**Background**

Owners of gardens up to 1,500 m² want a lawn that is always short, without mowing it and without burying a boundary wire. Garden dealers ask for a battery-powered, wire-free robotic lawn mower that they can sell and service. It will work with a charging dock that is already in production.

**Goals**

- Mow 1,500 m² at least once every two days, unattended, in ten daylight hours a day.
- Run 90 minutes on a charge, at an average draw of no more than 72 W from a 20 V battery.
- Let the owner set the cutting height without tools, at least from 25 to 90 mm.
- Climb and steer on grass slopes of 30°.
- Turn round inside a circle of 1.1 m.
- Notice obstacles ahead, contact with them, and being lifted. The blades stop within 2 s of a lift or of a press on the stop control.
- Let the owner change the blades, and the dealer the battery, without opening the sealed electronics.

**Constraints**

- Volume: 4,000 a year.
- Works cost: at most €550, with tooling spread over five years.
- Size: at most 700 mm long, 500 mm wide and 310 mm high.
- Mass: at most 17 kg. One person carries it.
- Outdoor use, protection IP55, safety to EN 50636-2-107.
- Handling loads: 250 N upward on the carrying grip, 200 N pressed on the stop control, 100 N backward on any sensor housing at the nose, and 1.5 N m on a height control if it is turned by hand.
- Dock: it gives 21 V and 3 A through two sprung strips, which touch the mower's right flank 139 and 175 mm above the ground.

---

## What the slope, the area and the battery ask for

At the 17 kg limit the mower weighs 167 N. On 30° it needs 167 × sin 30° = 83 N to climb, plus about 14 N of rolling drag (a tenth of the wheel load): 98 N in all.

A 180 mm cut at 0.4 m/s covers 0.18 × 0.4 × 5,400 = 389 m² in 90 minutes. If overlap and turns cost a fifth, 1,500 m² takes five runs with four charges between them. Putting back the 6 Ah of a run takes at least 6 Ah / 3 A = 2 h, so the lawn takes at least 15 h of the 20 h allowed.

The run needs 72 W × 1.5 h = 108 Wh. Fifteen 18650 cells, five in series and three in parallel, hold 18 V × 6 Ah = 108 Wh.

## Five choices that fix the layout

| Question | Chosen | Alternative, and why it loses |
|---|---|---|
| Drive | Four driven wheels, the front pair steered | Rear drive with castors: even with three quarters of the weight on the rear wheels, they would need a grip of tan 30° / 0.75 = 0.77 |
| Finding the way | Satellite positioning with radio corrections, a camera, two ultrasonic sensors | Scanning lidar: an open lawn gives it few landmarks, and it strains the cost limit |
| Cutting | Three free-swinging razor blades on a 60 W disc | A rigid bar: it hits stones with its whole mass, and chops with more power than 72 W allows |
| Cutting height | Raise the cutting head, about 20 N | Raise the chassis on its wheels: 167 N by hand |
| Contact and lift | A body that floats on the chassis | Wheel current alone: it shows a lift only once the wheels are unloaded |

## A shallow tray with a deep well

The front wheels turn under the chassis, so its floor lies 142 mm above the ground there. The arms reach 138 mm, and only their bosses rise higher, into recesses in the floor. At the rear axle the tub drops to 55 mm and takes the gearmotors, which lie crosswise, and the battery. Rear wheels are 200 mm across, front wheels 116 mm.

The front swivels stand 102 mm either side of the middle and 343 mm ahead of the rear axle. To turn on the spot, the wheels swing atan(343 / 102) = 73°; they have ±90°. The nose then sweeps a circle of 0.98 m.

## Torque at each axis

| Axis | Needed | Available |
|---|---|---|
| Four wheels | 98 N | 2 × 4.5 / 0.1 + 2 × 1.2 / 0.058 = 131 N rated |
| Swivel | 60 N × 0.7 × 21.5 mm = 0.9 N m, taking 60 N on the wheel, all on its outer tread blocks | 1.1 N m rated, 3.5 N m peak, through 20:30 gears |
| Cutting disc | Depends on the grass; to be tested | 0.2 N m rated, or 59 W at 2,800 rpm |
| Height screw, held | 20 N × 8 / 2π = 25 N mm without friction | Detent: at least 4 N × 0.57 × 13 mm = 30 N mm |

The rear hub takes the gearmotor's 12 N m peak on a 12 mm hexagon, 27.7 mm long, at about 18 MPa if the load spreads evenly along it. The bore's draft leaves 0.28 mm of play a side at its mouth, so the end at the web bears more; a test with reversing torque must show that the PP-GF30 holds. If the whole weight lands on one front wheel and it slides sideways, 117 N acts 153 mm below the stem's seat. The 17 × 11 mm stem then sees 17.9 N m / 398 mm³ = 45 MPa, under a quarter of the 190 MPa at which stainless steel 303 yields at the earliest.

## A cutting head that rises 80 mm

The blade motor stands in a cup that slides in a drum of the tub. A knob turns a screw of 8 mm lead, and a pin in the cup follows its groove. Eight detents a turn make each click 1 mm. At the lowest cut the cup is still guided over 45 mm. With 0.3 mm of play the blade circle can tip by about 0.3 / 45 × 90 = 0.6 mm. A rubber bellows closes the gap between cup and tub.

## A body that feels bumps and hands

Shell, skirt, deck and rear grip stand on four rubber posts. At 15 kg and 0.4 m/s a bump carries 1.2 J. The posts, 26 N/mm together, take ½ × 26 × 10² = 1.3 J in their 10 mm. At 17 kg the body would just reach the fences round its front posts.

The posts' sleeves let the body rise 6 mm before it lifts the chassis. Three magnets on the body move over Hall sensors under the lid, so both movements are read through a closed wall.

The stop button works two switches, and either one trips the stop latch. The disc, about 0.0003 kg m², stops in 0.0003 × 293 / 0.2 = 0.4 s.

## Materials and processes at 4,000 a year

| Pieces | Material | Process, and what it asks |
|---|---|---|
| Tub, lid, hatch, rear wheels, blade guard | PP-GF30 | Injection moulding: draft, walls near 3 mm, slides for the motor collars |
| Shell, skirt, deck, console, trim | ASA, for sunlight | Injection moulding: bosses along the draw |
| Comb at the nose | PP | Injection moulding |
| Motor cup | PBT-GF30, stable when wet | Injection moulding, with the mould parting along the cup, so that the guide has no draft |
| Front rims, cutting disc | PA6-GF30 | Injection moulding |
| Front arms | Aluminium A380 | Die casting, stem seat reamed |
| Swivel stems | Stainless steel 303 | Turning, flats milled |
| Height screw, disc hub | Aluminium 6061-T6 | Turning |
| Blades | Stainless steel 420 | Stamping, hardening, grinding |
| Front tyres, bellows | EPDM | Rubber moulding |
| Flat gaskets | Foam | Die cutting |

Cost decides that left and right share the rear wheel, wheel cap, arm cover and sonar holder, which saves four moulds. The arms differ and need two dies.

Gearmotors, hub motors, servos, blade motor, battery, sensors, radio and vision modules are bought.

## Sealing and moving leads

The lid squeezes a 3.7 mm silicone seal into a 3 mm groove, by 19 %. Its screws stand outside the seal. O-rings close the rear gearboxes, and shaft seals the stems.

Each front motor's lead runs through its axle, a plug in the arm and the hollow stem, where it twists by 90° either way. The blade motor's lead has a slack bow for the 80 mm of travel. The body's leads end in sealed plugs under the floor.

## Order of assembly and service

Front units, console, camera pod and body are built aside. The tub receives running gear, cutting head and boards, then the lid, pod and console. The body comes down with its posts onto the tub's brackets, and rear wheels, disc and battery follow.

Blades come off from below, one screw each. The battery leaves through a hatch with eight screws; its bay is walled off from the electronics except where the floating battery plug passes its roof, so the hatch gasket is part of the seal.

## Check against the brief

| Target | Verdict |
|---|---|
| 1,500 m² in two days | At least 15 h of 20 h, plus what the slow turns named below add; to be tested |
| 90 min at 72 W | Missed at 72 W: a new pack has no reserve, and an aged one will fall short. Before release, cells of 3 Ah instead of 2 Ah must bring it to 18 V × 9 Ah = 162 Wh, at a higher price. The blade motor must stay well under its 59 W on average, to be tested |
| Cut 25 to 90 mm | Met: 20 to 100 mm |
| 30° slope | Force suffices, 131 N against 98 N; steering has 1.1 N m against 0.9 N m, at an assumed 60 N on the wheel. Grip and steering on wet grass to be tested |
| Turn in 1.1 m | Met: 0.98 m |
| Obstacles, contact, lift, 2 s stop, EN 50636-2-107 | Missed for a lift by the chassis or wheels, as said below; the rest to be tested |
| Blade and battery change | Met for the blades. Missed for the battery: the lid stays shut, but the plug's opening is bare while the hatch is off. The plug and its opening must be made watertight before release; without that, the dealer must do it in the dry |
| 4,000 a year | Met: one tool for each moulded or cast piece makes at most 8,000 a year, or 670 h even at five minutes each |
| 700 × 500 × 310 mm | Met: 620 × 452 × 279 mm |
| 17 kg | Estimate 15 kg; to be weighed |
| IP55 | To be tested |
| Grip 250 N | Two rear posts at 125 N / 254 mm² = 0.5 MPa; inserts, screws and brackets to be tested |
| Stop control 200 N, nose 100 N | To be tested |
| Height control 1.5 N m | To be tested: forced against a stop, it loads the follower pin with 1.5 N m / (8.5 mm × tan 18°) = 540 N at a friction of 0.17 |
| Dock | Met in position: contacts at 139 and 175 mm. The pack is full at 5 × 4.2 = 21 V, so 21 V, less the drop of the charging diode, does not quite fill it; how much is missing is to be tested, and the 54 Wh that the 3 Ah cells add must cover it |
| €550 | Not costed; parts, work and tooling, spread over 5 × 4,000 mowers, must be priced before release. Shared mouldings and no lidar serve it, while the 3 Ah cells, lift sensors, brakes and watertight plug add to it |

These weak spots stay open and must be mended before release:

- Sideways and from behind, the body gives only 3 mm, which takes ½ × 26 × 3² = 0.12 J. The mower must back up and swing its nose at no more than 0.11 m/s (0.10 J at 17 kg), or the fences and the body's gaps round pod and console must be widened.
- A lift by the chassis or wheels does not move the magnets, so the unloaded motors must reveal it. The chassis needs lift sensors of its own, which tell a lift at either end from a slope and stop the blades within 2 s.
- A stopped mower is held only by its shorted motor windings and creeps on a slope. Switched off, it has no brake. It needs brakes on all four wheels that close without current and hold 17 kg on 30°; whether the wheels grip there is to be tested, and what the open brakes draw must fit into the 72 W.
- The servo's 2.5 N m peak puts 167 N on the PA6 pinion, about 43 MPa at the tooth root. That is close to what wet PA6 bears, so the servo's clutch must slip at half this torque, which still leaves 1.7 N m at the swivel for the 0.9 N m needed. The pinion then needs an endurance test at the new peak.

The model does not yet show the changes due before release: it still has the 2 Ah cells, the servos' full peak and a battery plug and opening that are not watertight, and it lacks the chassis's lift sensors, the brakes and the slower backing and turning or wider fences and gaps.

design.py (build123d, millimetres) builds the pieces and their assembly, and ends with product, the parts list, where each made piece names the folder of its shop programs. Its other words: bodies: what moves as one, the first standing still; joins: how the copies of a body hold; joints: a tree, each at 0 in the pose drawn; stops: copies that meet at the end of a range; couples: gears, screws, belts and cables; followers: pushed along until they touch; rolls: how it runs on the floor; springs: their two ends; cables: drawn only; order: each copy with the way it comes from, and how far; show: about six seconds of the product at work; along: threaded on before the wire is fixed; slings: cloth or cord fast to two bodies; yearly: how many are made in a year; spec: the ratings, loads, sizes and flows of such a product; drives: what moves each axis. Part 1 of 4:

FILE: design.py
"""Wire-free robotic lawn mower. The rear axle is at y = 0, the nose toward -y, the left flank toward +x."""
import functools
import math
from bisect import bisect

from build123d import *


SIDES = (1, -1)


def both(points):
    """Each point and its mirror image across the middle."""
    return [(side * p[0], *p[1:]) for p in points for side in SIDES]


WALL = 3  # shell, skirt, deck, tub and lid
THIN = 2.5  # small mouldings
COVE, THIN_COVE, ROOT, TIGHT_ROOT = WALL / 2, 1.2, 0.8, 0.6  # inside radii: between walls, between thin walls, at the root of a boss, and where room is short
DRAFT = 1.5
GAP = 0.8  # shut line between covers
TIGHT, GLUE_LINE = 0.11, 0.2  # on the diameter, of a seat in plastic that is pressed or glued
# Thread-forming screws: shank, head, head height, pilot hole, clearance hole, boss
BIG = dict(d=4.2, head=8, high=3.5, pilot=3.3, clear=5, boss=8.6)
SMALL = dict(d=2.9, head=5.5, high=2.4, pilot=2.3, clear=3.5, boss=6)
# Heat-set inserts: thread, knurl, moulded hole, length, boss
BLADE_INSERT, POST_INSERT = dict(d=4, knurl=6.3, hole=5.6, long=6, boss=12), dict(d=6, knurl=8.7, hole=8, long=12.7, boss=14)

# The skirt's plan at its lower edge, from the middle of the nose round to the wheel
PLAN = [(0, -478), (60, -477), (110, -473.5), (150, -465), (179, -452), (199, -431), (210, -402), (215.5, -370), (220.5, -322), (224, -255), (226, -180), (226, -110), (225, -45)]
# Along that plan, from the middle of the nose: place, height
SKIRT_EDGE = [(0, 84), (85, 84), (108, 81), (130, 72), (158, 60), (182, 54), (205, 52), (600, 52)]
SKIRT_LEDGE = [(0, 92), (85, 92), (112, 89), (142, 78), (168, 69.5), (195, 66), (260, 68), (385, 72), (425, 77), (480, 93), (535, 108), (600, 116)]
SKIRT_LEDGE_HIGH = [(0, 4), (400, 4), (440, 7), (490, 16), (600, 19)]
SKIRT_KNEE = [(0, 109), (88, 109), (106, 111), (126, 121), (150, 137), (176, 145), (215, 151), (255, 156), (315, 162), (390, 168), (470, 174), (545, 181), (600, 187)]
SKIRT_TOP = [(0, 120), (88, 120), (104, 121.5), (122, 129), (146, 142.5), (172, 149.5), (215, 155), (255, 160), (315, 166), (390, 172), (470, 178), (545, 185), (600, 191)]
# place, then how far the ledge's top, the knee, the top edge and the nose band lie inside the plan
SKIRT_INSET = [(0, 3.7, 4.7, 11, 11.6), (100, 3.7, 4.9, 11, 11.6), (160, 4, 8.5, 13, 13.5), (215, 4.2, 11, 14.5, 15), (300, 4.2, 11, 14.5, 15.6), (400, 3.5, 11, 14.2, 16), (480, 5, 12.5, 15.5, 17), (600, 6, 14, 17, 18)]
BAND_TOP = [(0, 150), (60, 150), (120, 153), (175, 158), (225, 164), (260, 168), (315, 173.5), (390, 179)]
SKIRT_PLACES = [*range(0, 224, 14), 226, 244, 266, 292, 322, 354, 386, 416, 444, 470, 496, 524, 556, 590]
SHELF = 18.4  # the skirt's top flange
ARCH = 112  # radius of the wheel arch, which clears the wheel when the body gives way
BAND_END = 360
# Top shell and tail, from the nose round to the back: lower edge, crease, deck edge
DOME = [
    ((0, -471, 146), (0, -469.5, 159), (0, -455, 199)),
    ((50, -470.5, 146), (49, -468.7, 159), (36, -452.5, 200)),
    ((95, -467.5, 147.5), (94, -465.5, 161), (68, -445, 203)),
    ((138, -460.5, 150.5), (137, -458.5, 164), (97, -432, 210)),
    ((173.5, -447, 155), (172, -445, 169), (117, -413, 221)),
    ((195.5, -422, 160), (194, -421, 175), (131, -389, 231.5)),
    ((203.5, -387, 164.5), (201.5, -386.5, 181), (139, -361, 240.5)),
    ((209, -335, 169.5), (206.5, -335, 188), (142, -320, 245)),
    ((212, -265, 174.5), (209, -265, 194), (142, -260, 247)),
    ((213.5, -195, 179.5), (210, -195, 199), (140, -195, 249)),
    ((212.5, -130, 185.5), (208.5, -130, 205), (136, -135, 251.5)),
    ((210.5, -80, 192.5), (206, -80, 212), (130, -85, 255)),
    ((207, -45, 206), (202, -45, 219), (123, -50, 257.5)),
    ((200, -12, 213.5), (194, -13, 225), (114, -22, 261)),
    ((191, 25, 213), (185, 23, 227), (101, -1, 263.5)),
    ((181, 66, 210), (175, 62, 229), (82, 12, 265.5)),
    ((159, 103, 221), (154, 98, 235), (58, 19.5, 267)),
    ((112, 123, 225), (109, 118, 240), (36, 23, 267.7)),
    ((56, 129, 226), (55, 124, 243), (17, 24.6, 268)),
    ((0, 130, 226), (0, 125, 244), (0, 25, 268)),
]
# How far the shoulder bulges at each row, a third and two thirds of the way up
DOME_CROWN = [(1.3, 1.3), (1.3, 1.3), (1.6, 2), (2, 3.5), (2.5, 6), (3.5, 8), (4.5, 8.5), (5.5, 8.5), (6, 8.5), (6.5, 9), (7.5, 9.5), (8, 9.5), (8, 9), (8, 8), (7.5, 7.5), (7.5, 7.5), (8, 8), (9, 9), (9.3, 9.3), (9.3, 9.3)]
SHELL_REAR = [(30, 100), (100, 95), (126, 86), (146, 75), (164, 60), (177, 46), (188, 40), (200, 37)]  # the seam between shell and tail, in plan; it turns outward at its end, so that neither has a feather edge
NOTCH = dict(half=68, foot=178, back=-406)  # the opening round the camera pod
# Deck: y, height in the middle, fall at 140 from the middle
DECK = [(-462, 189.5, 24), (-446, 206.5, 20), (-426, 221, 14), (-410, 229.5, 11), (-383, 239.5, 6.8), (-355, 246, 5), (-320, 249.5, 5), (-280, 251, 5), (-200, 252, 3.6), (-127, 253, 1.5), (-75, 254, -1.8), (-42, 255.5, -3.2), (-10, 260.5, -2.6), (12, 265, -0.6), (32, 269, 0)]
DECK_STRIP = dict(half=60, bevel=7, high=2)  # the raised strip between pod and console
HOOD_X = 100
# Sensor hood: y, half width at the foot, top
HOOD = [(-394, 26, 265), (-363, 27.5, 265), (-332, 27, 265), (-301, 22.5, 264.5), (-270, 19, 263)]
HOOD_FOOT = 228
HOOD_SIDE = [(-389, 231), (-343, 267), (-295, 267), (-277, 244)]  # seen from the side: wing tips, brow, back
SONAR = (HOOD_X, -343, 251)
# Console, in plan at its top edge, and the knob and stop button on it
CONSOLE = [(0, -279), (34, -274), (60, -254), (73, -222), (74, -180), (68, -120), (59, -62), (53, -42), (38, -36), (0, -34)]
CONSOLE_TOP = 262
KNOB_Y, KNOB_D, KNOB_HIGH = -138, 41, 13.5
STOP_Y, STOP_SIZE, STOP_TOP = -77, (73, 43), 273.5
# Camera pod
POD_Y, POD_Z, POD_FACE, POD_BACK = -447, 208.5, (123, 35), -412
WINDOW, STAND_FOOT = (54, 22), 171
# Comb: place along the plan, lower edge of its band
COMB_EDGE = [(0, 74.5), (90, 74.5), (110, 72), (128, 66.5), (145, 63.5), (160, 63)]
COMB_TEETH, COMB_PITCH, COMB_TIP = 10, 27, 54
# Rear housing, across the back: x, front edge, rear edge, top
SPOILER = [(0, 72, 130, 277.5), (44, 71, 128, 277.5), (68, 70, 125, 279), (95, 67, 118, 276), (118, 63, 107.5, 271.5)]
SPOILER_FOOT, SPOILER_EDGE = 232, 244
SPOILER_SCREWS = dict(shell=both([(42, 90)]) + both([(92, 84)]), tail=both([(40, 113)]) + both([(82, 108)]))
SPOILER_SEAT = dict(shell=(256, 251), tail=(245, 243))
ANTENNA = dict(size=(36, 24, 6), y=108, z=263.5, ears=24)
ANTENNA_LEAD, TAIL_GATE = (0, 110), (12, 108.5, 259)
# Fastenings of the body
POST = dict(outside=13.6, inside=9.2, inset=11.2)
SKIRT_POSTS = [(82, 161), (255, 168), (345, 176), (525, 190)]  # place, top
COMB_POSTS, COMB_SEAT, COMB_HEEL = (-108, 0, 108), 104, 27.4
BAND_SCREWS = both([(42, -457.5)])
DECK_TABS, DECK_TAB_DROP, DECK_TAB_WIDE = (3, 8, 11, 15), 15, 13  # rows of the top shell that carry a tab
TAIL_TAB, TAIL_TAB_Z, TAIL_TAB_WIDE = SHELL_REAR[4], 226, 11  # it ties each end of the tail to the shell
# The body and its rear bumper float on four rubber posts, 26 N/mm together, whose sleeves slide up in the tub's brackets
BUFFERS = both([(165, -298), (128, 113)])
BUFFER_D, BUFFER_HIGH, BUFFER_STUD = 20, 25, 10
BODY_LIFT, BODY_BACK, BODY_SWAY = 6, 10, 3  # how far it rises before it carries the chassis, gives way backward, and gives way otherwise
SLEEVE_D, SLEEVE_GUIDE = 12, 12
HALL_BOARDS, MAGNET_Z = both([(112, -245)]) + [(0, 70)], 217  # a magnet stands over each: two in the deck, one in the bumper
SONAR_SCREW, SONAR_SEAT, TONGUE_FALL = (HOOD_X, -312), 238, 9.3
# Charging contacts on the right flank
CONTACT_Y, CONTACT_Z, FIN_Z = -221, (175, 139), 157
CONTACT_NOSE, CONTACT_FACE, CONTACT_PLATE = (68, 15), -223, -207.5
CONTACT_BLADE = dict(long=56, thick=1, tip=-226, ear=-199, drop=11, ear_wide=9, neck=4, corner=2.5, eye=3.2)
CONTACT_SCREWS, CONTACT_SEAT = [(-199, CONTACT_Y + side * 47) for side in SIDES], 163

# Running gear
REAR_R, REAR_X, REAR_WIDE, REAR_LUGS = 100, 196.5, 50, 24
FRONT_R, FRONT_X, FRONT_Y = 58, 102, -343
# Steering: a servo turns each front wheel about its middle through a pair of spur gears
SWIVELS, STEER = both([(FRONT_X, FRONT_Y)]), 90
STEER_STOP = dict(r=38, angle=96, foot=129)  # a curved wall under the floor, which the arm meets just past its range
BEARING, BEARING_Z, BEARING_SEAT = dict(d=35, wide=10, split=22.8), (155, 177), 37  # 6003 bearings, 17 x 35 x 10, in tolerance rings
STEM_SEAL = dict(d=30, wide=7, z=168)  # shaft seal 17 x 30 x 7, between the bearings
GEARS = dict(module=1.5, pinion=20, gear=30, backlash=0.25, z=189, wide=8)
SERVOS = both([(FRONT_X - GEARS["module"] * (GEARS["pinion"] + GEARS["gear"]) / 2, FRONT_Y)])  # their output shafts
SERVO = dict(size=(20, 40), behind=10, foot=146.5, seat=174, lug=2.5, top=183, holes=(10, 48), flange=20, circle=14, pilot=6)
GEARMOTOR_X, GEARMOTOR_D, GEARMOTOR_HOLES, GEARMOTOR_FLANGE = 149, 42, 24, 6  # flange of a size 42 gearbox
GEARMOTOR_PILOT = (45, 1.5)  # its spigot pushes the O-ring past the lead-in and closes the gland
GEARMOTOR_SEAL = dict(cord=2, seat=45.2, wide=2.7, lead=20)  # ISO 3601-2: greased, squeezed 20 %, behind a lead-in of 20 degrees
# Chassis tub and lid
TUB_SIZE, TUB_Y, TUB_CORNER = (280, 492), -146, 36
RIM_Z, FLOOR_Z, WELL_Z, WELL_Y, LID_Z = 180, 142, 55, -72, 214
RIM_OUT, SEAL = 5.6, dict(out=2.8, wide=3, high=3.7, groove=4.6, deep=3)
LID_SCREWS = both([(52, -401), *[(149, y) for y in (-345, -250, -160, -60, 60)], (60, 109)])
BAY, BAY_Y, BAY_ROOF = (153.6, 45.6), 56, 132
LID_EAR = 18
BAY_PLUG, PACK_SOCKET = (55, 63), (16, 9, 8)
PACK_LEADS = [(3.5, 3.6, 1), (3.5, -3.6, 1), (1.2, 0, -2)]  # plus, minus and thermistor: size, x and y in the plug
WELL_RIBS = (-105, -65, -25, 25, 65, 105), (-28, 10)  # their x, their y
BOARD_RESTS = (-80, 80)  # two tall ribs, which carry the main board where it is plugged
HATCH_PITCH, HATCH_EDGE = (174, 63), 6  # between the rows of screws, and beyond them
HATCH = [size + 2 * HATCH_EDGE for size in HATCH_PITCH]
HATCH_SCREWS = both([(HATCH_PITCH[0] / 2, BAY_Y)]) + [(x, BAY_Y + end * HATCH_PITCH[1] / 2) for x in (-52, 0, 52) for end in SIDES]
GASKET, SQUEEZED, GASKET_HOLE = 2, 1.4, 9  # closed-cell foam, squeezed to hard stops
CONSOLE_SCREWS = both([(92.5, -200), (83, -95)]) + [(0, -297.5), (0, -15.5)]
BUMPER_SCREWS, BUMPER_SEAT = dict(shell=both([(120, 72)]), tail=both([(102, 108)])), 228
STAND_SCREWS = both([(30, -373)])
LID_GROMMET, GROMMET_HOLE = (0, -362), 12  # the camera lead's plugs pass the holes of its two slit grommets
SONAR_SOCKETS, ANTENNA_SOCKET, CHARGE_SOCKET = both([(122, -100)]), (122, -128), (-122, -170)  # the body's leads plug into the floor from below
M8_SOCKET, SMA_SOCKET = dict(barrel=10, nut=12, thread=8), dict(barrel=6.35, nut=8, thread=0)
SOCKET_LONG, SOCKET_BACK, PLUG_DROP, PLUG_LONG = 13, 9, 11, 22
FLOOR_SOCKETS = [*[(at, M8_SOCKET) for at in (*SONAR_SOCKETS, CHARGE_SOCKET)], (ANTENNA_SOCKET, SMA_SOCKET)]
SONAR_LEAD_D, COAX_D = 3, 2.5
SONAR_CLIPS, ANTENNA_CLIP = both([(149, -128)]), (149, -140)  # on the rim; they keep the body's leads off the rear wheels
LEAD_CLIP = dict(long=9, high=5, mouth=0.8, grip=0.2)  # its mouth as a part of the lead's diameter, and how much its seat is under that
TUB_GATE, LID_GATE = (0, -45), (100, -146)  # pads that take the sprues
SPEAKER, VENT, POWER_SWITCH = (92, -262), (-92, -262), (88, 154)
SPEAKER_D, SPEAKER_Z, SPEAKER_HIGH, SPEAKER_EARS = 40, FLOOR_Z + WALL + SQUEEZED, 9.5, 26.5
SPEAKER_SCREWS = [(SPEAKER[0], SPEAKER[1] + end * SPEAKER_EARS) for end in SIDES]
BUMPER = dict(half=167, front=62, back=142, foot=176, roof=MAGNET_Z, corner=40)
BUFFER_TOP = RIM_Z + BUFFER_HIGH
RAIN_PINS = both([(5, -45)])
# Boards and modules: size, middle, underside and screws about the middle
MAIN = dict(size=(190, 150), at=(0, -18), z=158, holes=[(-63, 68), (-3, 68), (70, 68), (-88, -68), (0, -68), (88, -68)])
VISION = dict(size=(84, 64), at=(0, -318), z=153, holes=both([(37, 27), (37, -27)]), sockets=[(0, -28), (0, 28)])
RADIO = dict(size=(46, 64), at=(98, -172), z=153, holes=[(0, 27), (0, -27)], sockets=both([(13, 27)]))
HALL = dict(size=(26, 40), z=LID_Z - WALL - 8, holes=[(0, 16), (0, -16)], socket=(-8, 0), sensors=8)
BOARD = 1.6
SOCKETS = {  # on the main board, about its middle: x, y, height
    "right rear": (-78, 67, 10), "right front": (-48, 67, 10), "blade": (-18, 67, 10), "left front": (12, 67, 10), "left rear": (42, 67, 10),
    "battery": (66, 55, 16), "thermistor": (59, 13, 6), "switch": (70, 14, 7), "charge": (72, 3, 11),
    "right servo": (-84, 6, 7), "left servo": (-68, 6, 7), "rear hall": (-2, 25, 6),
    "right hall": (-74, -67, 6), "right sonar": (-60, -67, 6), "display": (-40, -67, 6), "stop": (-16, -67, 6),
    "vision": (16, -67, 6), "left sonar": (32, -67, 6), "speaker": (46, -67, 6), "radio": (60, -67, 6), "left hall": (75, -67, 6),
}
# Cutter
CUTTER_Y, CUT_WIDE, CUT_RANGE, CUT_DRAWN = -185, 180, (20, 100), 60
CUP_R, CUP_HIGH, CUP_LUG, BLADE_DROP = 35, 128, 12, 18
CUP_Z = CUT_DRAWN + BLADE_DROP
DRUM_Z, DRUM_PLAY, DRUM_RIBS = (120.5, 190), 0.3, 6  # the cup slides, greased, on ribs that have no draft
SCREW_D, SCREW_LEAD, SCREW_GROOVE, SCREW_ROOT, SCREW_FOOT = 20, 8, 4.5, 14, (8, 5)
SCREW_CHAMFER = 3.3  # at both ends, to below the root, so that the thread has no feather edge
SCREW_Z = (CUT_RANGE[0] + BLADE_DROP + CUP_HIGH - CUP_LUG, CUT_RANGE[1] + BLADE_DROP + CUP_HIGH)
BELLOWS_RING = dict(inner=56, screws=63, count=8, outer=70, deep=9)

# Inside the console
CONSOLE_FOOT = LID_Z + SQUEEZED
DISPLAY_Y, DISPLAY_PANE, PANE = -196, (58, 46), 1.5
LCD = (46, 30, 5)  # bonded to the window, so that its touch keys work through it
DISPLAY = dict(size=(84, 56), at=(0, DISPLAY_Y), z=251.6, holes=both([(37, 22), (37, -22)]), socket=(-38.5, 0), tail=(0, 23.5), ranger=(0, DISPLAY_Y - CUTTER_Y))
STOP_WELL, STOP_TRAVEL, STOP_STEMS, STOP_GUIDE = 253, 3, both([(20, STOP_Y)]), 238
STOP_STEM_D, STOP_PLAY = 5.9, 0.3
STOPS = dict(size=(60, 38), at=(0, STOP_Y), z=224.8, holes=both([(24, 13)]), socket=(-13, 15.5), rain=(0, 15.5))
STOP_SEAL = dict(bore=6, cord=1.5, seat=8.65, deep=2, washer=1.6)  # greased, and squeezed 16 %
STOP_SPRING = dict(wire=0.8, outer=9.6, free=24, foot=STOP_WELL + STOP_SEAL["washer"], top=STOP_TOP - THIN)
GUTTER_X, GUTTER_WIDE = 22, 3  # drains the stop button's well
DETENTS, DETENT_R, SHAFT_D, KNURL_D, KNURL_LONG = 8, 13, 10, 8, 8.3
SHAFT_SEAL = dict(at=8, wide=2, root=7.9, mouth=11.3, lead=20)  # ISO 3601-2: the ring enters the console through a lead-in of 20 degrees
SHAFT_CLIP, END_PLAY = dict(root=8, thick=1, groove=1.1), 0.2  # the height screw hangs in the console on a DIN 6799 8 clip
# Inside the camera pod
CAMERA = dict(size=(88, 27), y=-434, holes=both([(38, 0)]), socket=(0, 9))
POD_SCREWS, POD_RIBS, POD_LEAD_Z = both([(53, POD_Z)]), (-36, -12, 12, 36), POD_Z + CAMERA["socket"][1]
POD_EYES = dict(lamp=-17, lens=0, range=13.5)
STAND_RIB = dict(size=(87, 39), corner=6, thick=1.7, deep=12)  # a frame behind the stand, which keeps it flat on the pod's gasket

# Rear wheel, about its axle, z outward
TREAD_R, WEB_Z, HEXAGON, HUB_END = 92, (4, 7), 12, -24  # web, and hub for a 12 mm hexagon shaft
CAP_LEGS, CAP_RIBS = [(side * 48, end * 14) for side in SIDES for end in SIDES], 5
# Front wheel, about its axle, z outward
TYRE_HALF, TYRE_CROWN, TYRE_SHOULDER, TYRE_BLOCKS, RIM_R = 41, 56.5, 44, 18, 40
RIM_DOME, RIM_BALL = 63, 58
TYRE_ROWS = [(6.2, 10.5, 1.4, 0.5), (17, 10.5, 0.9, 0)]  # tread blocks: degrees off the crown, size, height, stagger
HUB_MOTOR_D, HUB_MOTOR_Z, HUB_SCREW_R = 70, (-28, 32), 22
# Front arm, about the wheel's middle, x outward
ARM_X, ARM_Y, ARM_Z, ARM_SIZE, ARM_CORNER, ARM_WALL, COVER_DEEP = (49, 77), -5, 26, (45, 108), 7.5, 3.5, 7
ARM_SCREW, ARM_BOSS = (70, -18), 27
WHEEL_PLUG = dict(d=9, long=38, x=75.5, z=15)  # the hub motor's plug lies in the arm, and either half passes axle hole and stem
STEM_D, STEM_BORE, STEM_SPIGOT, STEM_PRESS, STEM_COLLAR = 17, 11, 16, 0.03, (21, 2)  # the spigot is knurled
CIRCLIP = (16.2, 1.1)  # the groove for DIN 471 17 x 1
STEM_GROOVE = GEARS["z"] + GEARS["wide"] + 0.2 - BEARING_Z[0]
STEM_LONG, STEM_FLATS = STEM_GROOVE + 2.8, (14, 13.5)  # the flats drive the gear: across, long

# Cutting head, about the middle of the cup's underside
MOTOR_D, MOTOR_LONG, MOTOR_HOLES = 57, 60, [(side * 14, end * 14) for side in SIDES for end in SIDES]
GUARD_R, GUARD_TOP = CUT_WIDE / 2 + 12, -SQUEEZED
BLADE, BLADE_EYE, BLADE_HOLE, BLADE_BEVEL, BLADES = (35, 18, 0.6), 7, 5.3, 20, 3  # the usual razor blade for an M4 shoulder screw
BLADE_R = round(math.sqrt((CUT_WIDE / 2) ** 2 - (BLADE[1] / 2) ** 2) - BLADE[0] + BLADE_EYE, 1)
DISC_R, DISC_Z = 72, (-17, -14.5)
HUB_D, HUB_FLANGE, HUB_NECK, HUB_HOLE_R, HUB_TOP = 32, 6, 16, 12, 0
HUB_KEY = (2, 5.1)  # keyway for the motor's 8 mm shaft: width, floor from the axis
PIN_D, PIN_Z = 4, CUP_HIGH - CUP_LUG / 2
BELLOWS_R, BELLOWS_FOLDS, BELLOWS_WALL, BELLOWS_FLANGE = (41, 51.5), 6, 1, 1.75
BELLOWS_BEAD, BELLOWS_LOWER_BEAD = (58, 59.6), (27.4, 29)  # only these beads of the two flanges are squeezed, by a fifth
MOTOR_SEAL = dict(bore=48, cord=1.5, wide=2.1, deep=1.15)
LUG_BORE = SCREW_D + 0.8
MOTOR_LEAD = dict(d=4.5, z=CUP_HIGH - 6, slot=8)  # gripped in the cup's rim, it rides up and down a slot in the drum

# Bought units
GEARBOX_LONG, DRIVE_MOTOR, NOSE = 52, (40, 62), (26, 21)
SHAFT_SHOULDER = REAR_X + HUB_END - GEARMOTOR_X
BATTERY, BATTERY_Z = (150, 42, 73), WELL_Z + 2
SWITCH_SIZE, SWITCH_PLUNGER, SWITCH_PRESSED = (12.8, 5.8, 6.5), 3.2, 2.7  # it trips at 0.6, after 0.9 of the button's travel


def polar(radius, angle, x=0, y=0):
    return (x + radius * math.cos(math.radians(angle)), y + radius * math.sin(math.radians(angle)))


def lean(height, draft=DRAFT):
    return abs(height) * math.tan(math.radians(draft))


def ease(rows, at, column=1):
    """The value at a place, on a smooth curve through the rows that never overshoots them."""
    k = min(max(bisect([r[0] for r in rows], at) - 1, 0), len(rows) - 2)
    rates = [(b[column] - a[column]) / (b[0] - a[0]) for a, b in zip(rows, rows[1:])]
    slopes = [rates[0], *(2 * p * q / (p + q) if p * q > 0 else 0 for p, q in zip(rates, rates[1:])), rates[-1]]
    h = rows[k + 1][0] - rows[k][0]
    t = (at - rows[k][0]) / h
    return (1 + 2 * t) * (1 - t) ** 2 * rows[k][column] + t * (1 - t) ** 2 * h * slopes[k] + t * t * (3 - 2 * t) * rows[k + 1][column] + t * t * (t - 1) * h * slopes[k + 1]


def solid_of(faces):
    """The solid inside a closed skin of faces."""
    return Solid(Shell(faces)).fix()


def rounded(width, length, radius):
    """A rectangle with round corners, about the origin."""
    if not radius:
        return Wire.make_rect(width, length)
    centres = [(sx * (width / 2 - radius), sy * (length / 2 - radius)) for sx, sy in ((1, 1), (-1, 1), (-1, -1), (1, -1))]
    arcs = [[polar(radius, 90 * k + a, *c) for a in (0, 45, 90)] for k, c in enumerate(centres)]
    return Wire([e for a, b in zip(arcs, arcs[1:] + arcs[:1]) for e in (Edge.make_three_point_arc(*a), Edge.make_line(a[2], b[0]))])


def stack(width, length, radius, levels, at=(0, 0), plane=Plane.XY):
    """A rounded block through levels of (z, how much smaller all round)."""
    rims = [plane.location * Pos(*at, z) * rounded(width - 2 * less, length - 2 * less, radius and max(radius - less, 0.4)) for z, less in levels]
    return Solid.make_loft(rims, ruled=True)


def slab(width, length, radius, z0, z1, draft=DRAFT, at=(0, 0), plane=Plane.XY):
    """A rounded block of the given size at z0 that narrows toward z1; a negative draft widens it."""
    return stack(width, length, radius, [(z0, 0), (z1, math.copysign(lean(z1 - z0, abs(draft)), draft))], at, plane)


def peg(d, z0, z1, draft=0.0, at=(0, 0), plane=Plane.XY):
    """A round post or hole, d across at z0, that narrows toward z1; a negative draft widens it."""
    end = d / 2 - math.copysign(lean(z1 - z0, abs(draft)), draft)
    foot = Plane(plane.from_local_coords((*at, z0)), x_dir=plane.x_dir, z_dir=plane.z_dir * math.copysign(1, z1 - z0))
    return Solid.make_cone(d / 2, end, abs(z1 - z0), foot) if draft else Solid.make_cylinder(d / 2, abs(z1 - z0), foot)


def block(x0, x1, y0, y1, z0, z1):
    return Solid.make_box(abs(x1 - x0), abs(y1 - y0), abs(z1 - z0), Plane((min(x0, x1), min(y0, y1), min(z0, z1))))


def polygon(outline, place):
    """The face inside an outline of (u, v), or (u, v, radius) at a round corner; place says where u and v lie."""
    face = Face(Wire.make_polygon([place(*point[:2]) for point in outline]))
    for u, v, radius in (point for point in outline if len(point) == 3):
        face = face.fillet_2d(radius, face.vertices().sort_by_distance(place(u, v))[:1])
    return face


def turned(outline):
    """The solid of revolution about z of an outline of (radius, z)."""
    return Solid.revolve(polygon(outline, lambda r, z: (r, 0, z)), 360, Axis.Z)


def corners(shape, inside=True):
    """The edges at which two faces meet in a sharp inside corner, or in an outside one."""
    first, sharp = {}, ShapeList()
    for face in shape.faces():
        for edge in face.edges():
            other = first.setdefault(edge, face)
            if other is not face:
                middle = edge.position_at(0.5)
                turn = face.normal_at(middle).cross(other.normal_at(middle)).dot(edge.tangent_at(0.5))
                if (-turn if inside else turn) > 0.4:
                    sharp.append(edge)
    return sharp


def rounded_at(solid, radius, level, axis=Axis.Z):
    """The solid with the edges of its end at that level rounded."""
    return solid.fillet(radius, at_level(solid.edges(), level, axis))


def footed(solid, z, radius=ROOT):
    """An upright boss or wall with a radius at its root, on a patch of the floor at z."""
    box, reach = solid.bounding_box(), radius + 0.3
    whole = solid + block(box.min.X - reach, box.max.X + reach, box.min.Y - reach, box.max.Y + reach, z - 1, z)
    return whole.fillet(radius, corners(whole))


def at_level(edges, level, axis=Axis.Z):
    """Those of the edges that lie at a level along the axis."""
    return [edge for edge in edges if all(abs(edge.position_at(share).dot(axis.direction) - level) < 0.01 for share in (0, 0.4, 1))]


def gusset(reach, z0, z1, thick=2.2):
    """A three-cornered rib along +x, reach long at z0, that runs out at z1."""
    return Solid.make_loft([Pos(reach / 2, 0, z0) * rounded(reach, thick, 0), Pos(0.5, 0, z1) * rounded(1, thick - 2 * lean(z1 - z0, 0.55), 0)])


def cut(*tools):
    add(list(tools), mode=Mode.SUBTRACT)


@functools.cache
def plan():
    return Edge.make_spline([(-x, y) for x, y in PLAN[:0:-1]] + PLAN)


def on_plan(place, inset, z):
    """The point that lies inset inside the skirt's plan, at a place along it; negative places are on the right flank."""
    share = 0.5 + place / plan().length
    point, way = plan().position_at(share), plan().tangent_at(share)
    return Vector(point.X - inset * way.Y, point.Y + inset * way.X, z)


def swept(profile, places):
    """The solid that a changing profile of (inset, z) sweeps along the plan, from one flank to the other."""
    places = [-s for s in places[:0:-1]] + list(places)
    rows = [[on_plan(s, *corner) for corner in profile(abs(s))] for s in places]
    rails = [Edge.make_spline(list(rail), parameters=places) for rail in zip(*rows)]
    sides = [Face.make_surface_from_curves(a, b) for a, b in zip(rails, rails[1:] + rails[:1])]
    return solid_of(sides + [Face(Wire.make_polygon(row)) for row in (rows[0], rows[-1])])


def skirt_outside(s):
    """Lower edge, ledge, knee and top edge of the skirt at a place."""
    ledge, knee, top = (ease(SKIRT_INSET, s, k) for k in (1, 2, 3))
    edge, step = ease(SKIRT_EDGE, s), ease(SKIRT_LEDGE, s)
    return [(0, edge), (lean(step - edge - 5.5, 2.5), step), (ledge, step + ease(SKIRT_LEDGE_HIGH, s)), (knee, ease(SKIRT_KNEE, s)), (top, ease(SKIRT_TOP, s))]


def skirt_profile(s):
    edge, step, ledge, knee, top = skirt_outside(s)
    inside = [(top[0] + SHELF, top[1] - WALL), (max(top[0] - 0.5, knee[0] + WALL + 0.5), top[1] - WALL), (knee[0] + WALL, knee[1] - 1), (ledge[0] + WALL, ledge[1] - 1), (step[0] + WALL, step[1] - 1), (WALL, edge[1])]
    return [edge, step, ledge, knee, top, (top[0] + SHELF, top[1]), *inside]


@functools.cache
def dome_grid():
    """Rings of points round the top shell from its lower edge up to the deck, each point with its outward normal."""
    rows = []
    for (edge, crease, deck), crown in zip(DOME, DOME_CROWN):
        edge, crease, deck = Vector(edge), Vector(crease), Vector(deck)
        chord = (deck - crease).normalized()
        up = (Vector(0, 0, 1) - chord * chord.Z).normalized()
        rows.append([edge, crease, *(crease + (deck - crease) * t + up * bulge for t, bulge in zip((1 / 3, 2 / 3), crown)), deck])
    rows += [[Vector(-p.X, p.Y, p.Z) for p in row] for row in rows[-2:0:-1]]
    grid = []
    for k in range(5):
        ring = []
        for i, row in enumerate(rows):
            along = (rows[(i + 1) % len(rows)][k] - row[k]).normalized() + (row[k] - rows[i - 1][k]).normalized()
            normals = [along.cross(row[j + 1] - row[j]).normalized() for j in (k - 1, k) if 0 <= j < 4]
            middle = (normals[0] + normals[-1]).normalized()
            out = Vector(along.Y, -along.X).normalized()
            middle += out * max(0.06 - middle.dot(out), 0)  # draft on the edge round the deck
            ring.append((row[k], middle / middle.dot(normals[0])))
        grid.append(ring)
    return grid


def ring_through(points):
    """A closed curve through one point for each row of the top shell, as its left and its right half."""
    half = len(points) // 2
    steps = [(a[0] - b[0]).length for a, b in zip(dome_grid()[2][:half], dome_grid()[2][1:])]
    ways = [Vector(points[1].X / steps[0] * sum(steps), 0, 0), Vector(-points[half - 1].X / steps[-1] * sum(steps), 0, 0)]
    left = Edge.make_spline(points[: half + 1], ways, parameters=[sum(steps[:k]) / sum(steps) for k in range(half + 1)], scale=False)
    return [left, left.mirror(Plane.YZ)]


def between(ring, other):
    return [Face.make_surface_from_curves(a, b) for a, b in zip(ring, other)]


def dome_points(depths):
    return [[point - normal * depth for point, normal in ring] for ring, depth in zip(dome_grid(), depths)]


def dome_skin(depths):
    """The faces of the top shell at a depth under its outside, with their lowest and highest ring."""
    rings = [ring_through(points) for points in dome_points(depths)]
    return [*between(*rings[:2]), *(Shell.make_loft([Wire([ring[k]]) for ring in rings[1:]]).face() for k in (0, 1))], rings[0], rings[-1]


@functools.cache
def dome_wall():
    (outside, low, high), (inside, low_in, high_in) = dome_skin([0] * 5), dome_skin([WALL] * 5)
    return solid_of([*outside, *inside, *between(low, low_in), *between(high, high_in)])


@functools.cache
def dome_body(depths=(1.5,) * 5, floor=110, roof=290):
    """All that lies under the top shell's skin at those depths, closed flat below and above."""
    faces, low, high = dome_skin(depths)
    points = dome_points(depths)
    foot = ring_through([Vector(p.X * 1.04, (p.Y + 170) * 1.03 - 170, floor) for p in points[0]])
    cap = ring_through([Vector(p.X * 0.9, (p.Y + 210) * 0.93 - 210, roof) for p in points[-1]])
    return solid_of([*faces, *between(foot, low), *between(high, cap), Face(Wire(foot)), Face(Wire(cap))])


def behind_seam(shift, draft=0):
    """All that lies behind the seam between shell and tail."""
    line = [(x + shift * (x > 0) * 0.6, y + shift) for x, y in SHELL_REAR]
    mirrored = [(-x, y) for x, y in line]
    edges = [Edge.make_spline(line[2:]), Edge.make_spline(mirrored[2:]), *Wire.make_polygon([*mirrored[2::-1], *line[:3]], close=False).edges()]
    edges += Wire.make_polygon([line[-1], (240, line[-1][1]), (240, 200), (-240, 200), (-240, line[-1][1]), mirrored[-1]], close=False).edges()
    return Pos(0, lean(245, draft), 0) * Solid.extrude(Face(Wire(edges)), (0, -lean(320, draft), 320))


def pod_notch():
    half, foot = NOTCH["half"], NOTCH["foot"]
    line = [(0, foot), (30, foot + 0.8), (50, foot + 3.5), (62, foot + 11), (half - 1, foot + 22), (half + 2, foot + 60)]
    line = [(-x, -490, z) for x, z in line[:0:-1]] + [(x, -490, z) for x, z in line]
    return Solid.extrude(Face(Wire([Edge.make_spline(line), Edge.make_line(line[-1], line[0])])), (0, NOTCH["back"] + 490, 0))


def deck_height(x, y):
    strip = (abs(x) <= DECK_STRIP["half"]) * ease([(-470, 1), (-330, 1), (-270, 0), (40, 0)], y)
    return ease(DECK, y) - ease(DECK, y, 2) * (x / 140) ** 2 + DECK_STRIP["high"] * strip


@functools.cache
def under_deck(depth):
    """All that lies more than depth under the deck's top: its flanks, and the bevelled strip between them."""
    inner, outer = (DECK_STRIP["half"] + side * DECK_STRIP["bevel"] / 2 for side in (-1, 1))
    sections = []
    for y in range(DECK[0][0], DECK[-1][0] + 1, 19):
        steep = math.hypot(1, ease(DECK, y + 0.5) - ease(DECK, y - 0.5))
        arcs = [[(x, y, deck_height(x, y) - depth * steep) for x in (a, (a + b) / 2, b)] for a, b in ((-150, -outer), (-inner, inner), (outer, 150))]
        top = [Edge.make_spline(arc, parameters=[0, 1, 2]) for arc in arcs] + [Edge.make_line(a[-1], b[0]) for a, b in zip(arcs, arcs[1:])]
        sections.append(Wire([*top, *Wire.make_polygon([arcs[-1][-1], (150, y, 100), (-150, y, 100), arcs[0][0]], close=False).edges()]))
    return Solid.make_loft(sections)


def deck_outline(gap=GAP):
    """The deck's plan, a shut line inside the shell's upper edge, as a tall prism."""
    edge = [point for point, _ in dome_grid()[-1]]
    ways = [(edge[(k + 1) % len(edge)] - edge[k - 1]) for k in range(len(edge))]
    points = [Vector(p.X, p.Y, 150) + Vector(-w.Y, w.X).normalized() * (gap + WALL * math.hypot(n.X, n.Y)) for (p, n), w in zip(dome_grid()[-1], ways)]
    return Solid.extrude(Face(Wire(ring_through(points))), (0, 0, 150))


def hood_body(side, depth):
    """A sensor hood, or what lies depth under its skin."""
    arches = []
    for y, half, top in HOOD:
        half, top = half - depth, top - depth
        rise = top - HOOD_FOOT
        line = [(side * HOOD_X + half * u, y, HOOD_FOOT + rise * v) for u, v in ((-1.08, 0), (-0.86, 0.5), (-0.5, 0.88), (0, 1), (0.5, 0.88), (0.86, 0.5), (1.08, 0))]
        arches.append(Wire([Edge.make_spline(line, parameters=list(range(7))), Edge.make_line(line[-1], line[0])]))
    return Solid.make_loft(arches)


def from_side(outline, half=150):
    """An outline of (y, z), drawn out across the mower."""
    return Solid.extrude(polygon(outline, lambda y, z: (-half, y, z)), (2 * half, 0, 0))


def hood_side(sink, back):
    """What the hoods fill as seen from the side, with the sloping mouth sunk and the back moved forward by so much."""
    tip, brow, ridge, heel = HOOD_SIDE
    return from_side([(tip[0], HOOD_FOOT - 2), (tip[0], tip[1] - sink), (brow[0], brow[1] - sink), (ridge[0] - back, ridge[1] - sink), (heel[0] - back, heel[1]), (heel[0] - back + 0.6, HOOD_FOOT - 2)])


def hood_room(side):
    tip, _, ridge, heel = HOOD_SIDE
    return hood_body(side, THIN) & from_side([(tip[0] + 8, HOOD_FOOT - 2), (tip[0] + 8, 270), (ridge[0] - 6, 270), (heel[0] - 3.5, heel[1]), (heel[0] - 2.9, HOOD_FOOT - 2)])


def console_rim(out, z, ahead=0):
    """The console's plan, out larger all round and ahead longer at its nose, at a height."""
    line = [Vector(x, y - ahead * (y < DISPLAY_Y)) for x, y in CONSOLE + [(-x, y) for x, y in CONSOLE[-2:0:-1]]]
    steps = [(line[k] - line[k - 1]).length for k in range(1, len(line))] + [(line[0] - line[-1]).length]
    ways = [(line[(k + 1) % len(line)] - p).normalized() + (p - line[k - 1]).normalized() for k, p in enumerate(line)]
    points = [p + Vector(w.Y, -w.X).normalized() * out + Vector(0, 0, z) for p, w in zip(line, ways)]
    return Wire([Edge.make_spline(points, periodic=True, parameters=[sum(steps[:k]) for k in range(len(steps) + 1)])])


def console_body(*levels):
    return Solid.make_loft([console_rim(out, z) for out, z in levels], ruled=True)


@functools.cache
def spoiler_body(depth):
    """The rear housing, or what lies depth under its skin."""
    sections = []
    for k in range(-8, 9):
        front, rear, top = (ease(SPOILER, abs(k) / 8 * SPOILER[-1][0], column) for column in (1, 2, 3))
        x, front, rear, top = k / 8 * (SPOILER[-1][0] - depth), front + 1.3 * depth, rear - depth, top - depth
        wide, foot = rear - front, SPOILER_FOOT - depth
        line = [(front - 16, foot), (front - 3, top - 19), (front + 0.27 * wide, top - 6.5), (front + 0.72 * wide, top), (rear - 2.5, top - 3.5), (rear + 1.5, top - 15), (rear + 3.5, foot)]
        line = [(x * (1 + (262 - z) / 1200), y, z) for y, z in line]
        sections.append(Wire([Edge.make_spline(line, parameters=[0, 2.6, 4.7, 7.3, 8.7, 10, 12.6]), Edge.make_line(line[-1], line[0])]))
    return Solid.make_loft(sections)


def skirt_posts():
    """Where the top shell is screwed to the skirt: x, y, top of the post, top of the shelf."""
    return [(*tuple(on_plan(side * s, ease(SKIRT_INSET, s, 3) + POST["inset"], 0))[:2], top, ease(SKIRT_TOP, s)) for s, top in SKIRT_POSTS for side in SIDES]


def comb_posts():
    return [tuple(on_plan(s, 20, 0))[:2] for s in COMB_POSTS]


def deck_tabs():
    """For each tab of the top shell: a place at its inner edge, level with the tab's top and with x pointing under the deck, and the plane in which its web ends."""
    ring, tabs = ring_through(dome_points([WALL] * 5)[-1])[0], []
    for row in DECK_TABS:
        for side in SIDES:
            point = dome_points([WALL] * 5)[-1][row]
            way, level = ring.tangent_at(point), round(point.Z) - DECK_TAB_DROP
            point, way = Vector(side * point.X, point.Y, point.Z), Vector(way.X, side * way.Y, side * way.Z)
            top = Plane((0, 0, point.Z - level + 0.8), z_dir=(0, way.Z, math.hypot(way.X, way.Y)))
            tabs.append((Location((point.X, point.Y, level), (0, 0, math.degrees(math.atan2(way.X, -way.Y)))), top))
    return tabs


def deck_screws():
    return [tuple((tab * Pos(7.5, 0, 0)).position) for tab, _ in deck_tabs()]


def tail_tabs():
    """A place at the seam for each tab of the tail, level with its top and with x pointing under the shell."""
    way = Edge.make_spline(SHELL_REAR[2:]).tangent_at(TAIL_TAB)
    return [Location((side * TAIL_TAB[0], TAIL_TAB[1], TAIL_TAB_Z), (0, 0, math.degrees(math.atan2(-way.X, side * way.Y)))) for side in SIDES]


def tail_screws():
    return [tuple((tab * Pos(7, 0, 0)).position)[:2] for tab in tail_tabs()]


def spoiler_screws(piece):
    return [(x, y, SPOILER_SEAT[piece][k // 2]) for k, (x, y) in enumerate(SPOILER_SCREWS[piece])]


def pilot(size, z0, z1, at, plane=Plane.XY):
    """The pilot hole of a thread-forming screw, from its mouth at z0."""
    return peg(size["pilot"], z0, z1, 0.52, at, plane)


def boss(size, z0, z1, at, draft=0.52):
    """A screw boss with its pilot hole, from its mouth at z0 to its root at z1."""
    return peg(size["boss"], z0, z1, -draft, at) - pilot(size, z0, min(z1, z0 + 24), at)


def insert_hole(at):
    """The hole for the insert of a body post."""
    return peg(POST_INSERT["hole"], BUFFER_TOP, BUFFER_TOP + POST_INSERT["long"] + 0.8, at=at)


def up_to(cover, post):
    """An upright post, ended flush with the skin of the cover's body where it meets it."""
    middle = post.bounding_box().center()
    point, normal = max(cover.find_intersection_points(Axis((middle.X, middle.Y, 0), (0, 0, 1))), key=lambda hit: hit[0].Z)
    return post.split(Plane(point, z_dir=normal), keep=Keep.BOTTOM)


def contact_windows():
    """What the charging noses and their fin pass through, along x."""
    long, high = CONTACT_NOSE
    windows = [(high + 2.8, high / 2, CONTACT_Z[1], -203), (5.8, 1.6, FIN_Z, -203), (41.4, 5.2, CONTACT_Z[0] - high / 2 + 19.2, -184)]
    return [slab(long + 2.9, tall, corner, -260, end, 0.6, (CONTACT_Y, z), Plane.YZ) for tall, corner, z, end in windows]


def make_skirt():
    with BuildPart() as skirt:
        add(swept(skirt_profile, SKIRT_PLACES))
        cut(peg(2 * ARCH, -250, 250, at=(0, REAR_R), plane=Plane.YZ) + from_side([(-ARCH - lean(REAR_R, 1), 0), (-ARCH, REAR_R + 1), (50, REAR_R + 1), (50, 0)], 250))  # wheel arches; straight below the axle
        add([peg(POST["outside"] - 0.6, top, shelf - 2, -0.6, (x, y)) for x, y, top, shelf in skirt_posts()])
        add([peg(BIG["boss"], COMB_SEAT, ease(SKIRT_TOP, abs(s)) - 0.8, -0.52, at) for s, at in zip(COMB_POSTS, comb_posts())])
        add([peg(SMALL["boss"], CONTACT_SEAT, z, -0.52, at) for at, z in zip(CONTACT_SCREWS, (177, 170.5))])
        cut(*[peg(POST["inside"] - 0.4, top - WALL, shelf - 8, -0.6, (x, y)) for x, y, top, shelf in skirt_posts()])
        cut(*[peg(BIG["clear"], top - 5, top + 1, at=(x, y)) for x, y, top, _ in skirt_posts()])
        cut(*[pilot(BIG, COMB_SEAT, 135, at) for at in comb_posts()], *[peg(SMALL["clear"], 110, 125, at=at) for at in BAND_SCREWS])
        cut(*[pilot(SMALL, CONTACT_SEAT, 185, at) for at in CONTACT_SCREWS], *contact_windows(), block(CONTACT_PLATE + 1.2, -184, CONTACT_Y - 35.6, CONTACT_Y + 35.6, 160, 180))
    return skirt.part


def band_profile(s):
    inset, foot, top = ease(SKIRT_INSET, s, 4), ease(SKIRT_TOP, s) + 0.15, ease(BAND_TOP, s)
    return [(inset, foot), (inset + lean(top - foot, 0.8), top), (inset + WALL - lean(top - foot, 0.8), top), (inset + WALL, foot)]


def make_nose_band():
    shelf = SKIRT_TOP[0][1]
    with BuildPart() as band:
        add(swept(band_profile, [s for s in SKIRT_PLACES if s < BAND_END]))
        for x, y in BAND_SCREWS:
            add([slab(10, 12, 1.5, shelf, shelf + THIN, at=(x, y - 1.5)), peg(SMALL["boss"] + 0.4, shelf, shelf + 9, 1, (x, y))])
            cut(peg(SMALL["pilot"], shelf, shelf + 7.5, at=(x, y)))
    return band.part


def comb_profile(s):
    top, foot = ease(SKIRT_EDGE, s) + 3, ease(COMB_EDGE, s)
    top, front = max(top, foot + 4), WALL + 1
    return [(front, top), (front + lean(top - foot, 3), foot), (COMB_HEEL, foot), (COMB_HEEL - 0.1, foot + THIN), (front + THIN + lean(top - foot, 3), foot + THIN), (front + THIN, top)]


def comb_teeth():
    places = [(k - (COMB_TEETH - 1) / 2) * COMB_PITCH for k in range(COMB_TEETH)]
    return [(x, on_plan(x, 16.4, 0).Y, ease(COMB_EDGE, abs(x))) for x in places]


def comb_pockets(more=0):
    return [slab(2 + more, 12.4 + more, 0.8, COMB_TIP + THIN - more / 2, 82, -2.8, (x, y)) for x, y, _ in comb_teeth()]

def make_comb():
    with BuildPart() as comb:
        plate = swept(comb_profile, range(0, 155, 14))
        above = swept(lambda s: [(1, ease(COMB_EDGE, s) + 1), (32, ease(COMB_EDGE, s) + 1), (32, 100), (1, 100)], range(0, 169, 14))
        add([plate, *[stack(6.2, 17.4, 1, [(COMB_TIP, 0.8), (COMB_TIP + 1, 0), (80, -1.6)], (x, y)) - above for x, y, _ in comb_teeth()]])
        cut(*comb_pockets())
        for s, at in zip(COMB_POSTS, comb_posts()):
            add(peg(POST["outside"] - 0.8, COMB_SEAT, ease(COMB_EDGE, abs(s)) - 1.5, -0.6, at))
            cut(peg(POST["inside"] - 0.4, COMB_SEAT - WALL, 66, -0.6, at), peg(BIG["clear"], 95, 110, at=at))
    return comb.part


def spoiler_seats(piece):
    """Flat pads under the shell or tail for the screws of the rear housing, and the holes through them."""
    pads = [up_to(dome_body(), peg(9.6, z, z + 20, -0.7, (x, y))) for x, y, z in spoiler_screws(piece)]
    holes = [Pos(x, y, z) * turned([(0, -8), (3.3, -8), (3.2, 0), (SMALL["clear"] / 2, 0), (SMALL["clear"] / 2, THIN), (3.4, THIN), (3.7, 25), (0, 25)]) for x, y, z in spoiler_screws(piece)]
    return pads, holes


def make_top_shell():
    seat = BUFFER_TOP
    with BuildPart() as shell:
        add(dome_wall())
        cut(behind_seam(0), pod_notch())
        add([up_to(dome_body(), boss(BIG, top, 240, (x, y))) for x, y, top, _ in skirt_posts()])
        add([up_to(dome_body(), boss(SMALL, TAIL_TAB_Z, 255, at)) for at in tail_screws()])
        add([up_to(dome_body(), boss(BIG, BUMPER_SEAT, 275, at)) for at in BUMPER_SCREWS["shell"]])
        for at in BUFFERS[:2]:  # the front posts, braced against a collision
            brace = Solid.make_loft([Pos(*at, seat + 1) * rounded(1.3, 14, 0), Pos(*at, 245) * rounded(2.1, 52, 0)])
            add(up_to(dome_body(), peg(POST_INSERT["boss"], seat, 260, -0.52, at) + brace - insert_hole(at) - peg(POST_INSERT["hole"] - 0.3, seat, 260, 0.52, at)))
        tab = slab(13.4, DECK_TAB_WIDE - 0.4, 1.5, 0, -WALL, 0, (5.7, 0)) - peg(SMALL["clear"], -5, 1, at=(7.5, 0))
        web = Solid.make_loft([Pos((back + face) / 2, 0, z) * rounded(face - back, DECK_TAB_WIDE + more, 0) for z, back, face, more in ((-WALL, -2.3, 1.5, 0), (24, -2.55, -0.2, 0.5))])
        add([place * (tab + web.split(top, keep=Keep.BOTTOM)) for place, top in deck_tabs()])
        pads, holes = spoiler_seats("shell")
        add(pads)
        cut(*holes)
        cut(slab(CONTACT_NOSE[0] + 1.6, 30, 7.5, -230, -200, 0, (CONTACT_Y, CONTACT_Z[0] + CONTACT_NOSE[1] / 2 - 14.2), Plane.YZ))
    return shell.part


def make_tail():
    with BuildPart() as tail:
        add([dome_wall() & behind_seam(GAP, 1.2), peg(7, TAIL_GATE[2], TAIL_GATE[2] - 7.5, -2, TAIL_GATE[:2])])
        tab = slab(13.5, TAIL_TAB_WIDE - 0.4, 1.5, 0, -WALL, 0, (4.75, 0)) - peg(SMALL["clear"], -5, 1, at=(7, 0))
        web = Solid.make_loft([Pos((back + face) / 2, 0, z) * rounded(face - back, TAIL_TAB_WIDE + more, 0) for z, back, face, more in ((-WALL, -3, 0.2, 0), (22, -3.25, -1.1, 0.5))])
        add([up_to(dome_body(), place * web) + place * tab for place in tail_tabs()])
        add([up_to(dome_body(), boss(BIG, BUMPER_SEAT, 275, at)) for at in BUMPER_SCREWS["tail"]])
        pads, holes = spoiler_seats("tail")
        add(pads)
        cut(*holes, peg(6, 235, 275, at=ANTENNA_LEAD), peg(3.2, TAIL_GATE[2] - 2.2, 240, -2, TAIL_GATE[:2]))
    return tail.part


def make_rear_housing():
    with BuildPart() as housing:
        add(spoiler_body(0) - spoiler_body(THIN))
        cut(dome_body((-0.4,) * 5), block(-150, 150, 0, 150, 200, SPOILER_EDGE))
        fillet(corners(housing.part), THIN_COVE)
        inside = spoiler_body(THIN / 2)
        add([up_to(inside, boss(SMALL, z + THIN, 285, (x, y))) for piece in SPOILER_SCREWS for x, y, z in spoiler_screws(piece)])
        add([up_to(inside, boss(SMALL, ANTENNA["z"] + 2, 285, (side * ANTENNA["ears"], ANTENNA["y"]))) for side in SIDES])
    return housing.part


def make_deck():
    with BuildPart() as deck:
        add((deck_outline() & under_deck(0)) - under_deck(WALL))
        add([(hood_body(side, 0) & hood_side(0, 0)) - under_deck(WALL / 2) for side in SIDES])
        cut(*[hood_room(side) for side in SIDES])
        cut(slab(2 * NOTCH["half"] + 1, 120, 5, 170, 260, 0, (0, NOTCH["back"] - 60)))
        cut(Solid.extrude(Face(console_rim(9 + BODY_SWAY, 235, BODY_BACK - BODY_SWAY)), (0, 0, 40)))  # room for the body to give way round the console
        add([up_to(under_deck(WALL / 2), boss(SMALL, z, 280, (x, y))) for x, y, z in deck_screws()])
        add([boss(SMALL, SONAR_SEAT, 263.3, (side * SONAR_SCREW[0], SONAR_SCREW[1])) for side in SIDES])
        add([up_to(under_deck(WALL / 2), peg(13.5, MAGNET_Z, 260, -0.52, at) - peg(10 + GLUE_LINE, MAGNET_Z, MAGNET_Z + 3, at=at) - peg(8.6, MAGNET_Z + 3, 260, 0.52, at)) for at in HALL_BOARDS[:2]])
    return deck.part


def make_sonar_holder():
    """The black face and floor of a sensor hood, about the middle of its transducer's face."""
    _, y, z = SONAR
    seat = SONAR_SEAT - z
    with BuildPart() as holder:
        add((Pos(-HOOD_X, -y, -z) * hood_body(1, THIN + 0.4)) & block(-40, 40, 0, THIN, seat - THIN, 20))
        add(Solid.make_loft([Plane.XZ.location * Pos(0, seat - fall - THIN / 2, ahead) * rounded(wide, THIN, 0) for ahead, fall, wide in ((-1, 0, 46), (41, TONGUE_FALL, 45))]))
        add([peg(20.4, -THIN, 1.5, 2, plane=Plane.XZ), peg(20.4, -1, -9, 1, plane=Plane.XZ), slab(24, THIN, 0.5, -1, y - SONAR_SCREW[1] - 5, 0.5, (0, seat - THIN / 2), Plane.XZ)])
        cut(peg(16 + 2 * GLUE_LINE, 5, -12, 0.52, plane=Plane.XZ), peg(SMALL["clear"], seat - 5, seat + 1, at=(0, SONAR_SCREW[1] - y)))
    return holder.part


def make_contact_holder():
    long, high = CONTACT_NOSE
    back, blade, floor = CONTACT_PLATE + THIN, CONTACT_BLADE, CONTACT_FACE + 2.2
    outline = [(long, 60, 7, 152.5), (106, 14, 2, CONTACT_SEAT - 7)]  # the plate and its wings: length, height, corner, middle
    with BuildPart() as holder:
        add(slab(120, 70, 0, CONTACT_PLATE, back, 0, (CONTACT_Y, 152.5), Plane.YZ))
        add(stack(long - 2, 3.2, 1, [(CONTACT_PLATE, 0), (CONTACT_FACE - 3, 0.5)], (CONTACT_Y, FIN_Z), Plane.YZ))
        add([slab(long - 0.2, high - 0.2, high / 2 - 0.3, CONTACT_PLATE, CONTACT_FACE + 4, 1.7, (CONTACT_Y, z), Plane.YZ) for z in CONTACT_Z])  # collars
        add([peg(SMALL["boss"] + 0.3, back, blade["ear"], 1, (CONTACT_Y, z - blade["drop"]), Plane.YZ) for z in CONTACT_Z])
        fillet(corners(holder.part), THIN_COVE)
        plate, wings = (slab(*size, -230, -190, 0, (CONTACT_Y, z), Plane.YZ) for *size, z in outline)
        add(plate + wings, mode=Mode.INTERSECT)
        for z in CONTACT_Z:
            at = (CONTACT_Y, z)
            add([stack(long - 0.2, high - 0.2, high / 2 - 0.3, [(CONTACT_FACE + 5, 0.9), (CONTACT_FACE + 1.4, 1), (CONTACT_FACE, 2.2)], at, Plane.YZ), slab(blade["long"] + 4, 4.6, 1.5, CONTACT_FACE, CONTACT_FACE - 1.2, 15, at, Plane.YZ)])
            add([slab(blade["long"], 1.2, 0.5, CONTACT_FACE, CONTACT_FACE - 0.5, 15, (CONTACT_Y, z + side * 4), Plane.YZ) for side in SIDES])  # wear ribs
            cut(rounded_at(slab(long - 5, high - 5, high / 2 - 2.7, back, floor, 1.5, at, Plane.YZ), THIN_COVE, floor, Axis.X), slab(blade["long"] + 0.4, blade["thick"] + 0.3, 0, -230, -215, 0, at, Plane.YZ))
            cut(peg(SMALL["pilot"], CONTACT_PLATE - 1, blade["ear"], at=(CONTACT_Y, z - blade["drop"]), plane=Plane.YZ))
        for x, y in CONTACT_SCREWS:
            add(slab(10, THIN, 0.4, back, x + 4.5, 0.5, (y, CONTACT_SEAT - THIN / 2), Plane.YZ))
            cut(block(x - 2, x + 6, y - SMALL["clear"] / 2, y + SMALL["clear"] / 2, 150, 170))
    return holder.part


def make_charging_contact():
    """A flat blade about the root of its ear, with its edge toward -x."""
    long, thick, drop, ear, neck = (CONTACT_BLADE[size] for size in ("long", "thick", "drop", "ear_wide", "neck"))
    reach = CONTACT_BLADE["ear"] - CONTACT_BLADE["tip"]
    with BuildPart() as contact:
        with BuildSketch(Plane.XY.offset(-thick / 2)):
            with Locations((-(reach + neck) / 2, 0)):
                RectangleRounded(reach - neck, long, CONTACT_BLADE["corner"])
            with Locations((-thick, 0)):
                Rectangle(neck, ear, align=(Align.MAX, Align.CENTER))
        extrude(amount=thick)
        with BuildSketch(Plane.XZ):
            with Locations((-thick, -1.5 * thick)):
                Circle(2 * thick)
                Circle(thick, mode=Mode.SUBTRACT)
                Rectangle(5, 5, align=Align.MIN, mode=Mode.INTERSECT)
            with Locations((0, -1.5 * thick)):
                Rectangle(thick, drop - 1.5 * thick + ear / 2, align=(Align.MIN, Align.MAX))
        extrude(amount=ear / 2, both=True)
        cut(peg(CONTACT_BLADE["eye"], -1, 2, at=(0, -drop), plane=Plane.YZ))
    return contact.part


def holes_of(board):
    return [(board["at"][0] + x, board["at"][1] + y) for x, y in board["holes"]]


def tub_outline(out, z0, z1, draft=0.0):
    """The chassis' plan, out larger than the tub's wall at its rim."""
    return slab(TUB_SIZE[0] + 2 * out, TUB_SIZE[1] + 2 * out, TUB_CORNER + out, z0, z1, draft, (0, TUB_Y))


def tub_body(depth):
    """The tub, or what lies depth inside it: a shallow tray over cutter and front wheels, and a deep well at the rear axle."""
    foot, floor, wall = WELL_Z + depth, FLOOR_Z + depth, WELL_Y + depth
    whole = stack(*TUB_SIZE, TUB_CORNER, [(RIM_Z, depth), (foot, depth + lean(RIM_Z - foot))], (0, TUB_Y))
    body = whole - from_side([(-420, floor), (wall, floor, 2 * WALL + depth), (wall + lean(floor - 40), 40), (-420, 40)], 170)
    return body.fillet(COVE + WALL - depth, corners(body, inside=False).filter_by_position(Axis.Z, 0, RIM_Z - 1))


def gearmotor_screws(side):
    return [(side * GEARMOTOR_X, a * GEARMOTOR_HOLES, REAR_R + b * GEARMOTOR_HOLES) for a in SIDES for b in SIDES]


def gearmotor_seat():
    """The way through a motor collar, about its face: a lead-in with rounded edges, the O-ring's gland, and the bore for the gearbox."""
    bore, seat, lead = GEARMOTOR_D / 2 + 0.2, GEARMOTOR_SEAL["seat"] / 2, GEARMOTOR_PILOT[1]
    mouth, floor = seat + lean(lead, GEARMOTOR_SEAL["lead"]), -lead - GEARMOTOR_SEAL["wide"]
    return turned([(0, -15), (bore, -15), (bore + lean(15 + floor, 0.6), floor), (seat, floor), (seat, -lead, 0.5), (mouth, 0, 0.2), (mouth + 1, 0), (mouth + 1, 1), (0, 1)])


def switch_hole():
    return peg(20, -85, -160, at=POWER_SWITCH, plane=Plane.XZ)


def bellows_screws():
    return [polar(BELLOWS_RING["screws"], 360 / BELLOWS_RING["count"] * (k + 0.5), 0, CUTTER_Y) for k in range(BELLOWS_RING["count"])]


def servo_screws():
    return [(x + u * SERVO["holes"][0] / 2, y + SERVO["behind"] + v * SERVO["holes"][1] / 2) for x, y in SERVOS for u in SIDES for v in SIDES]
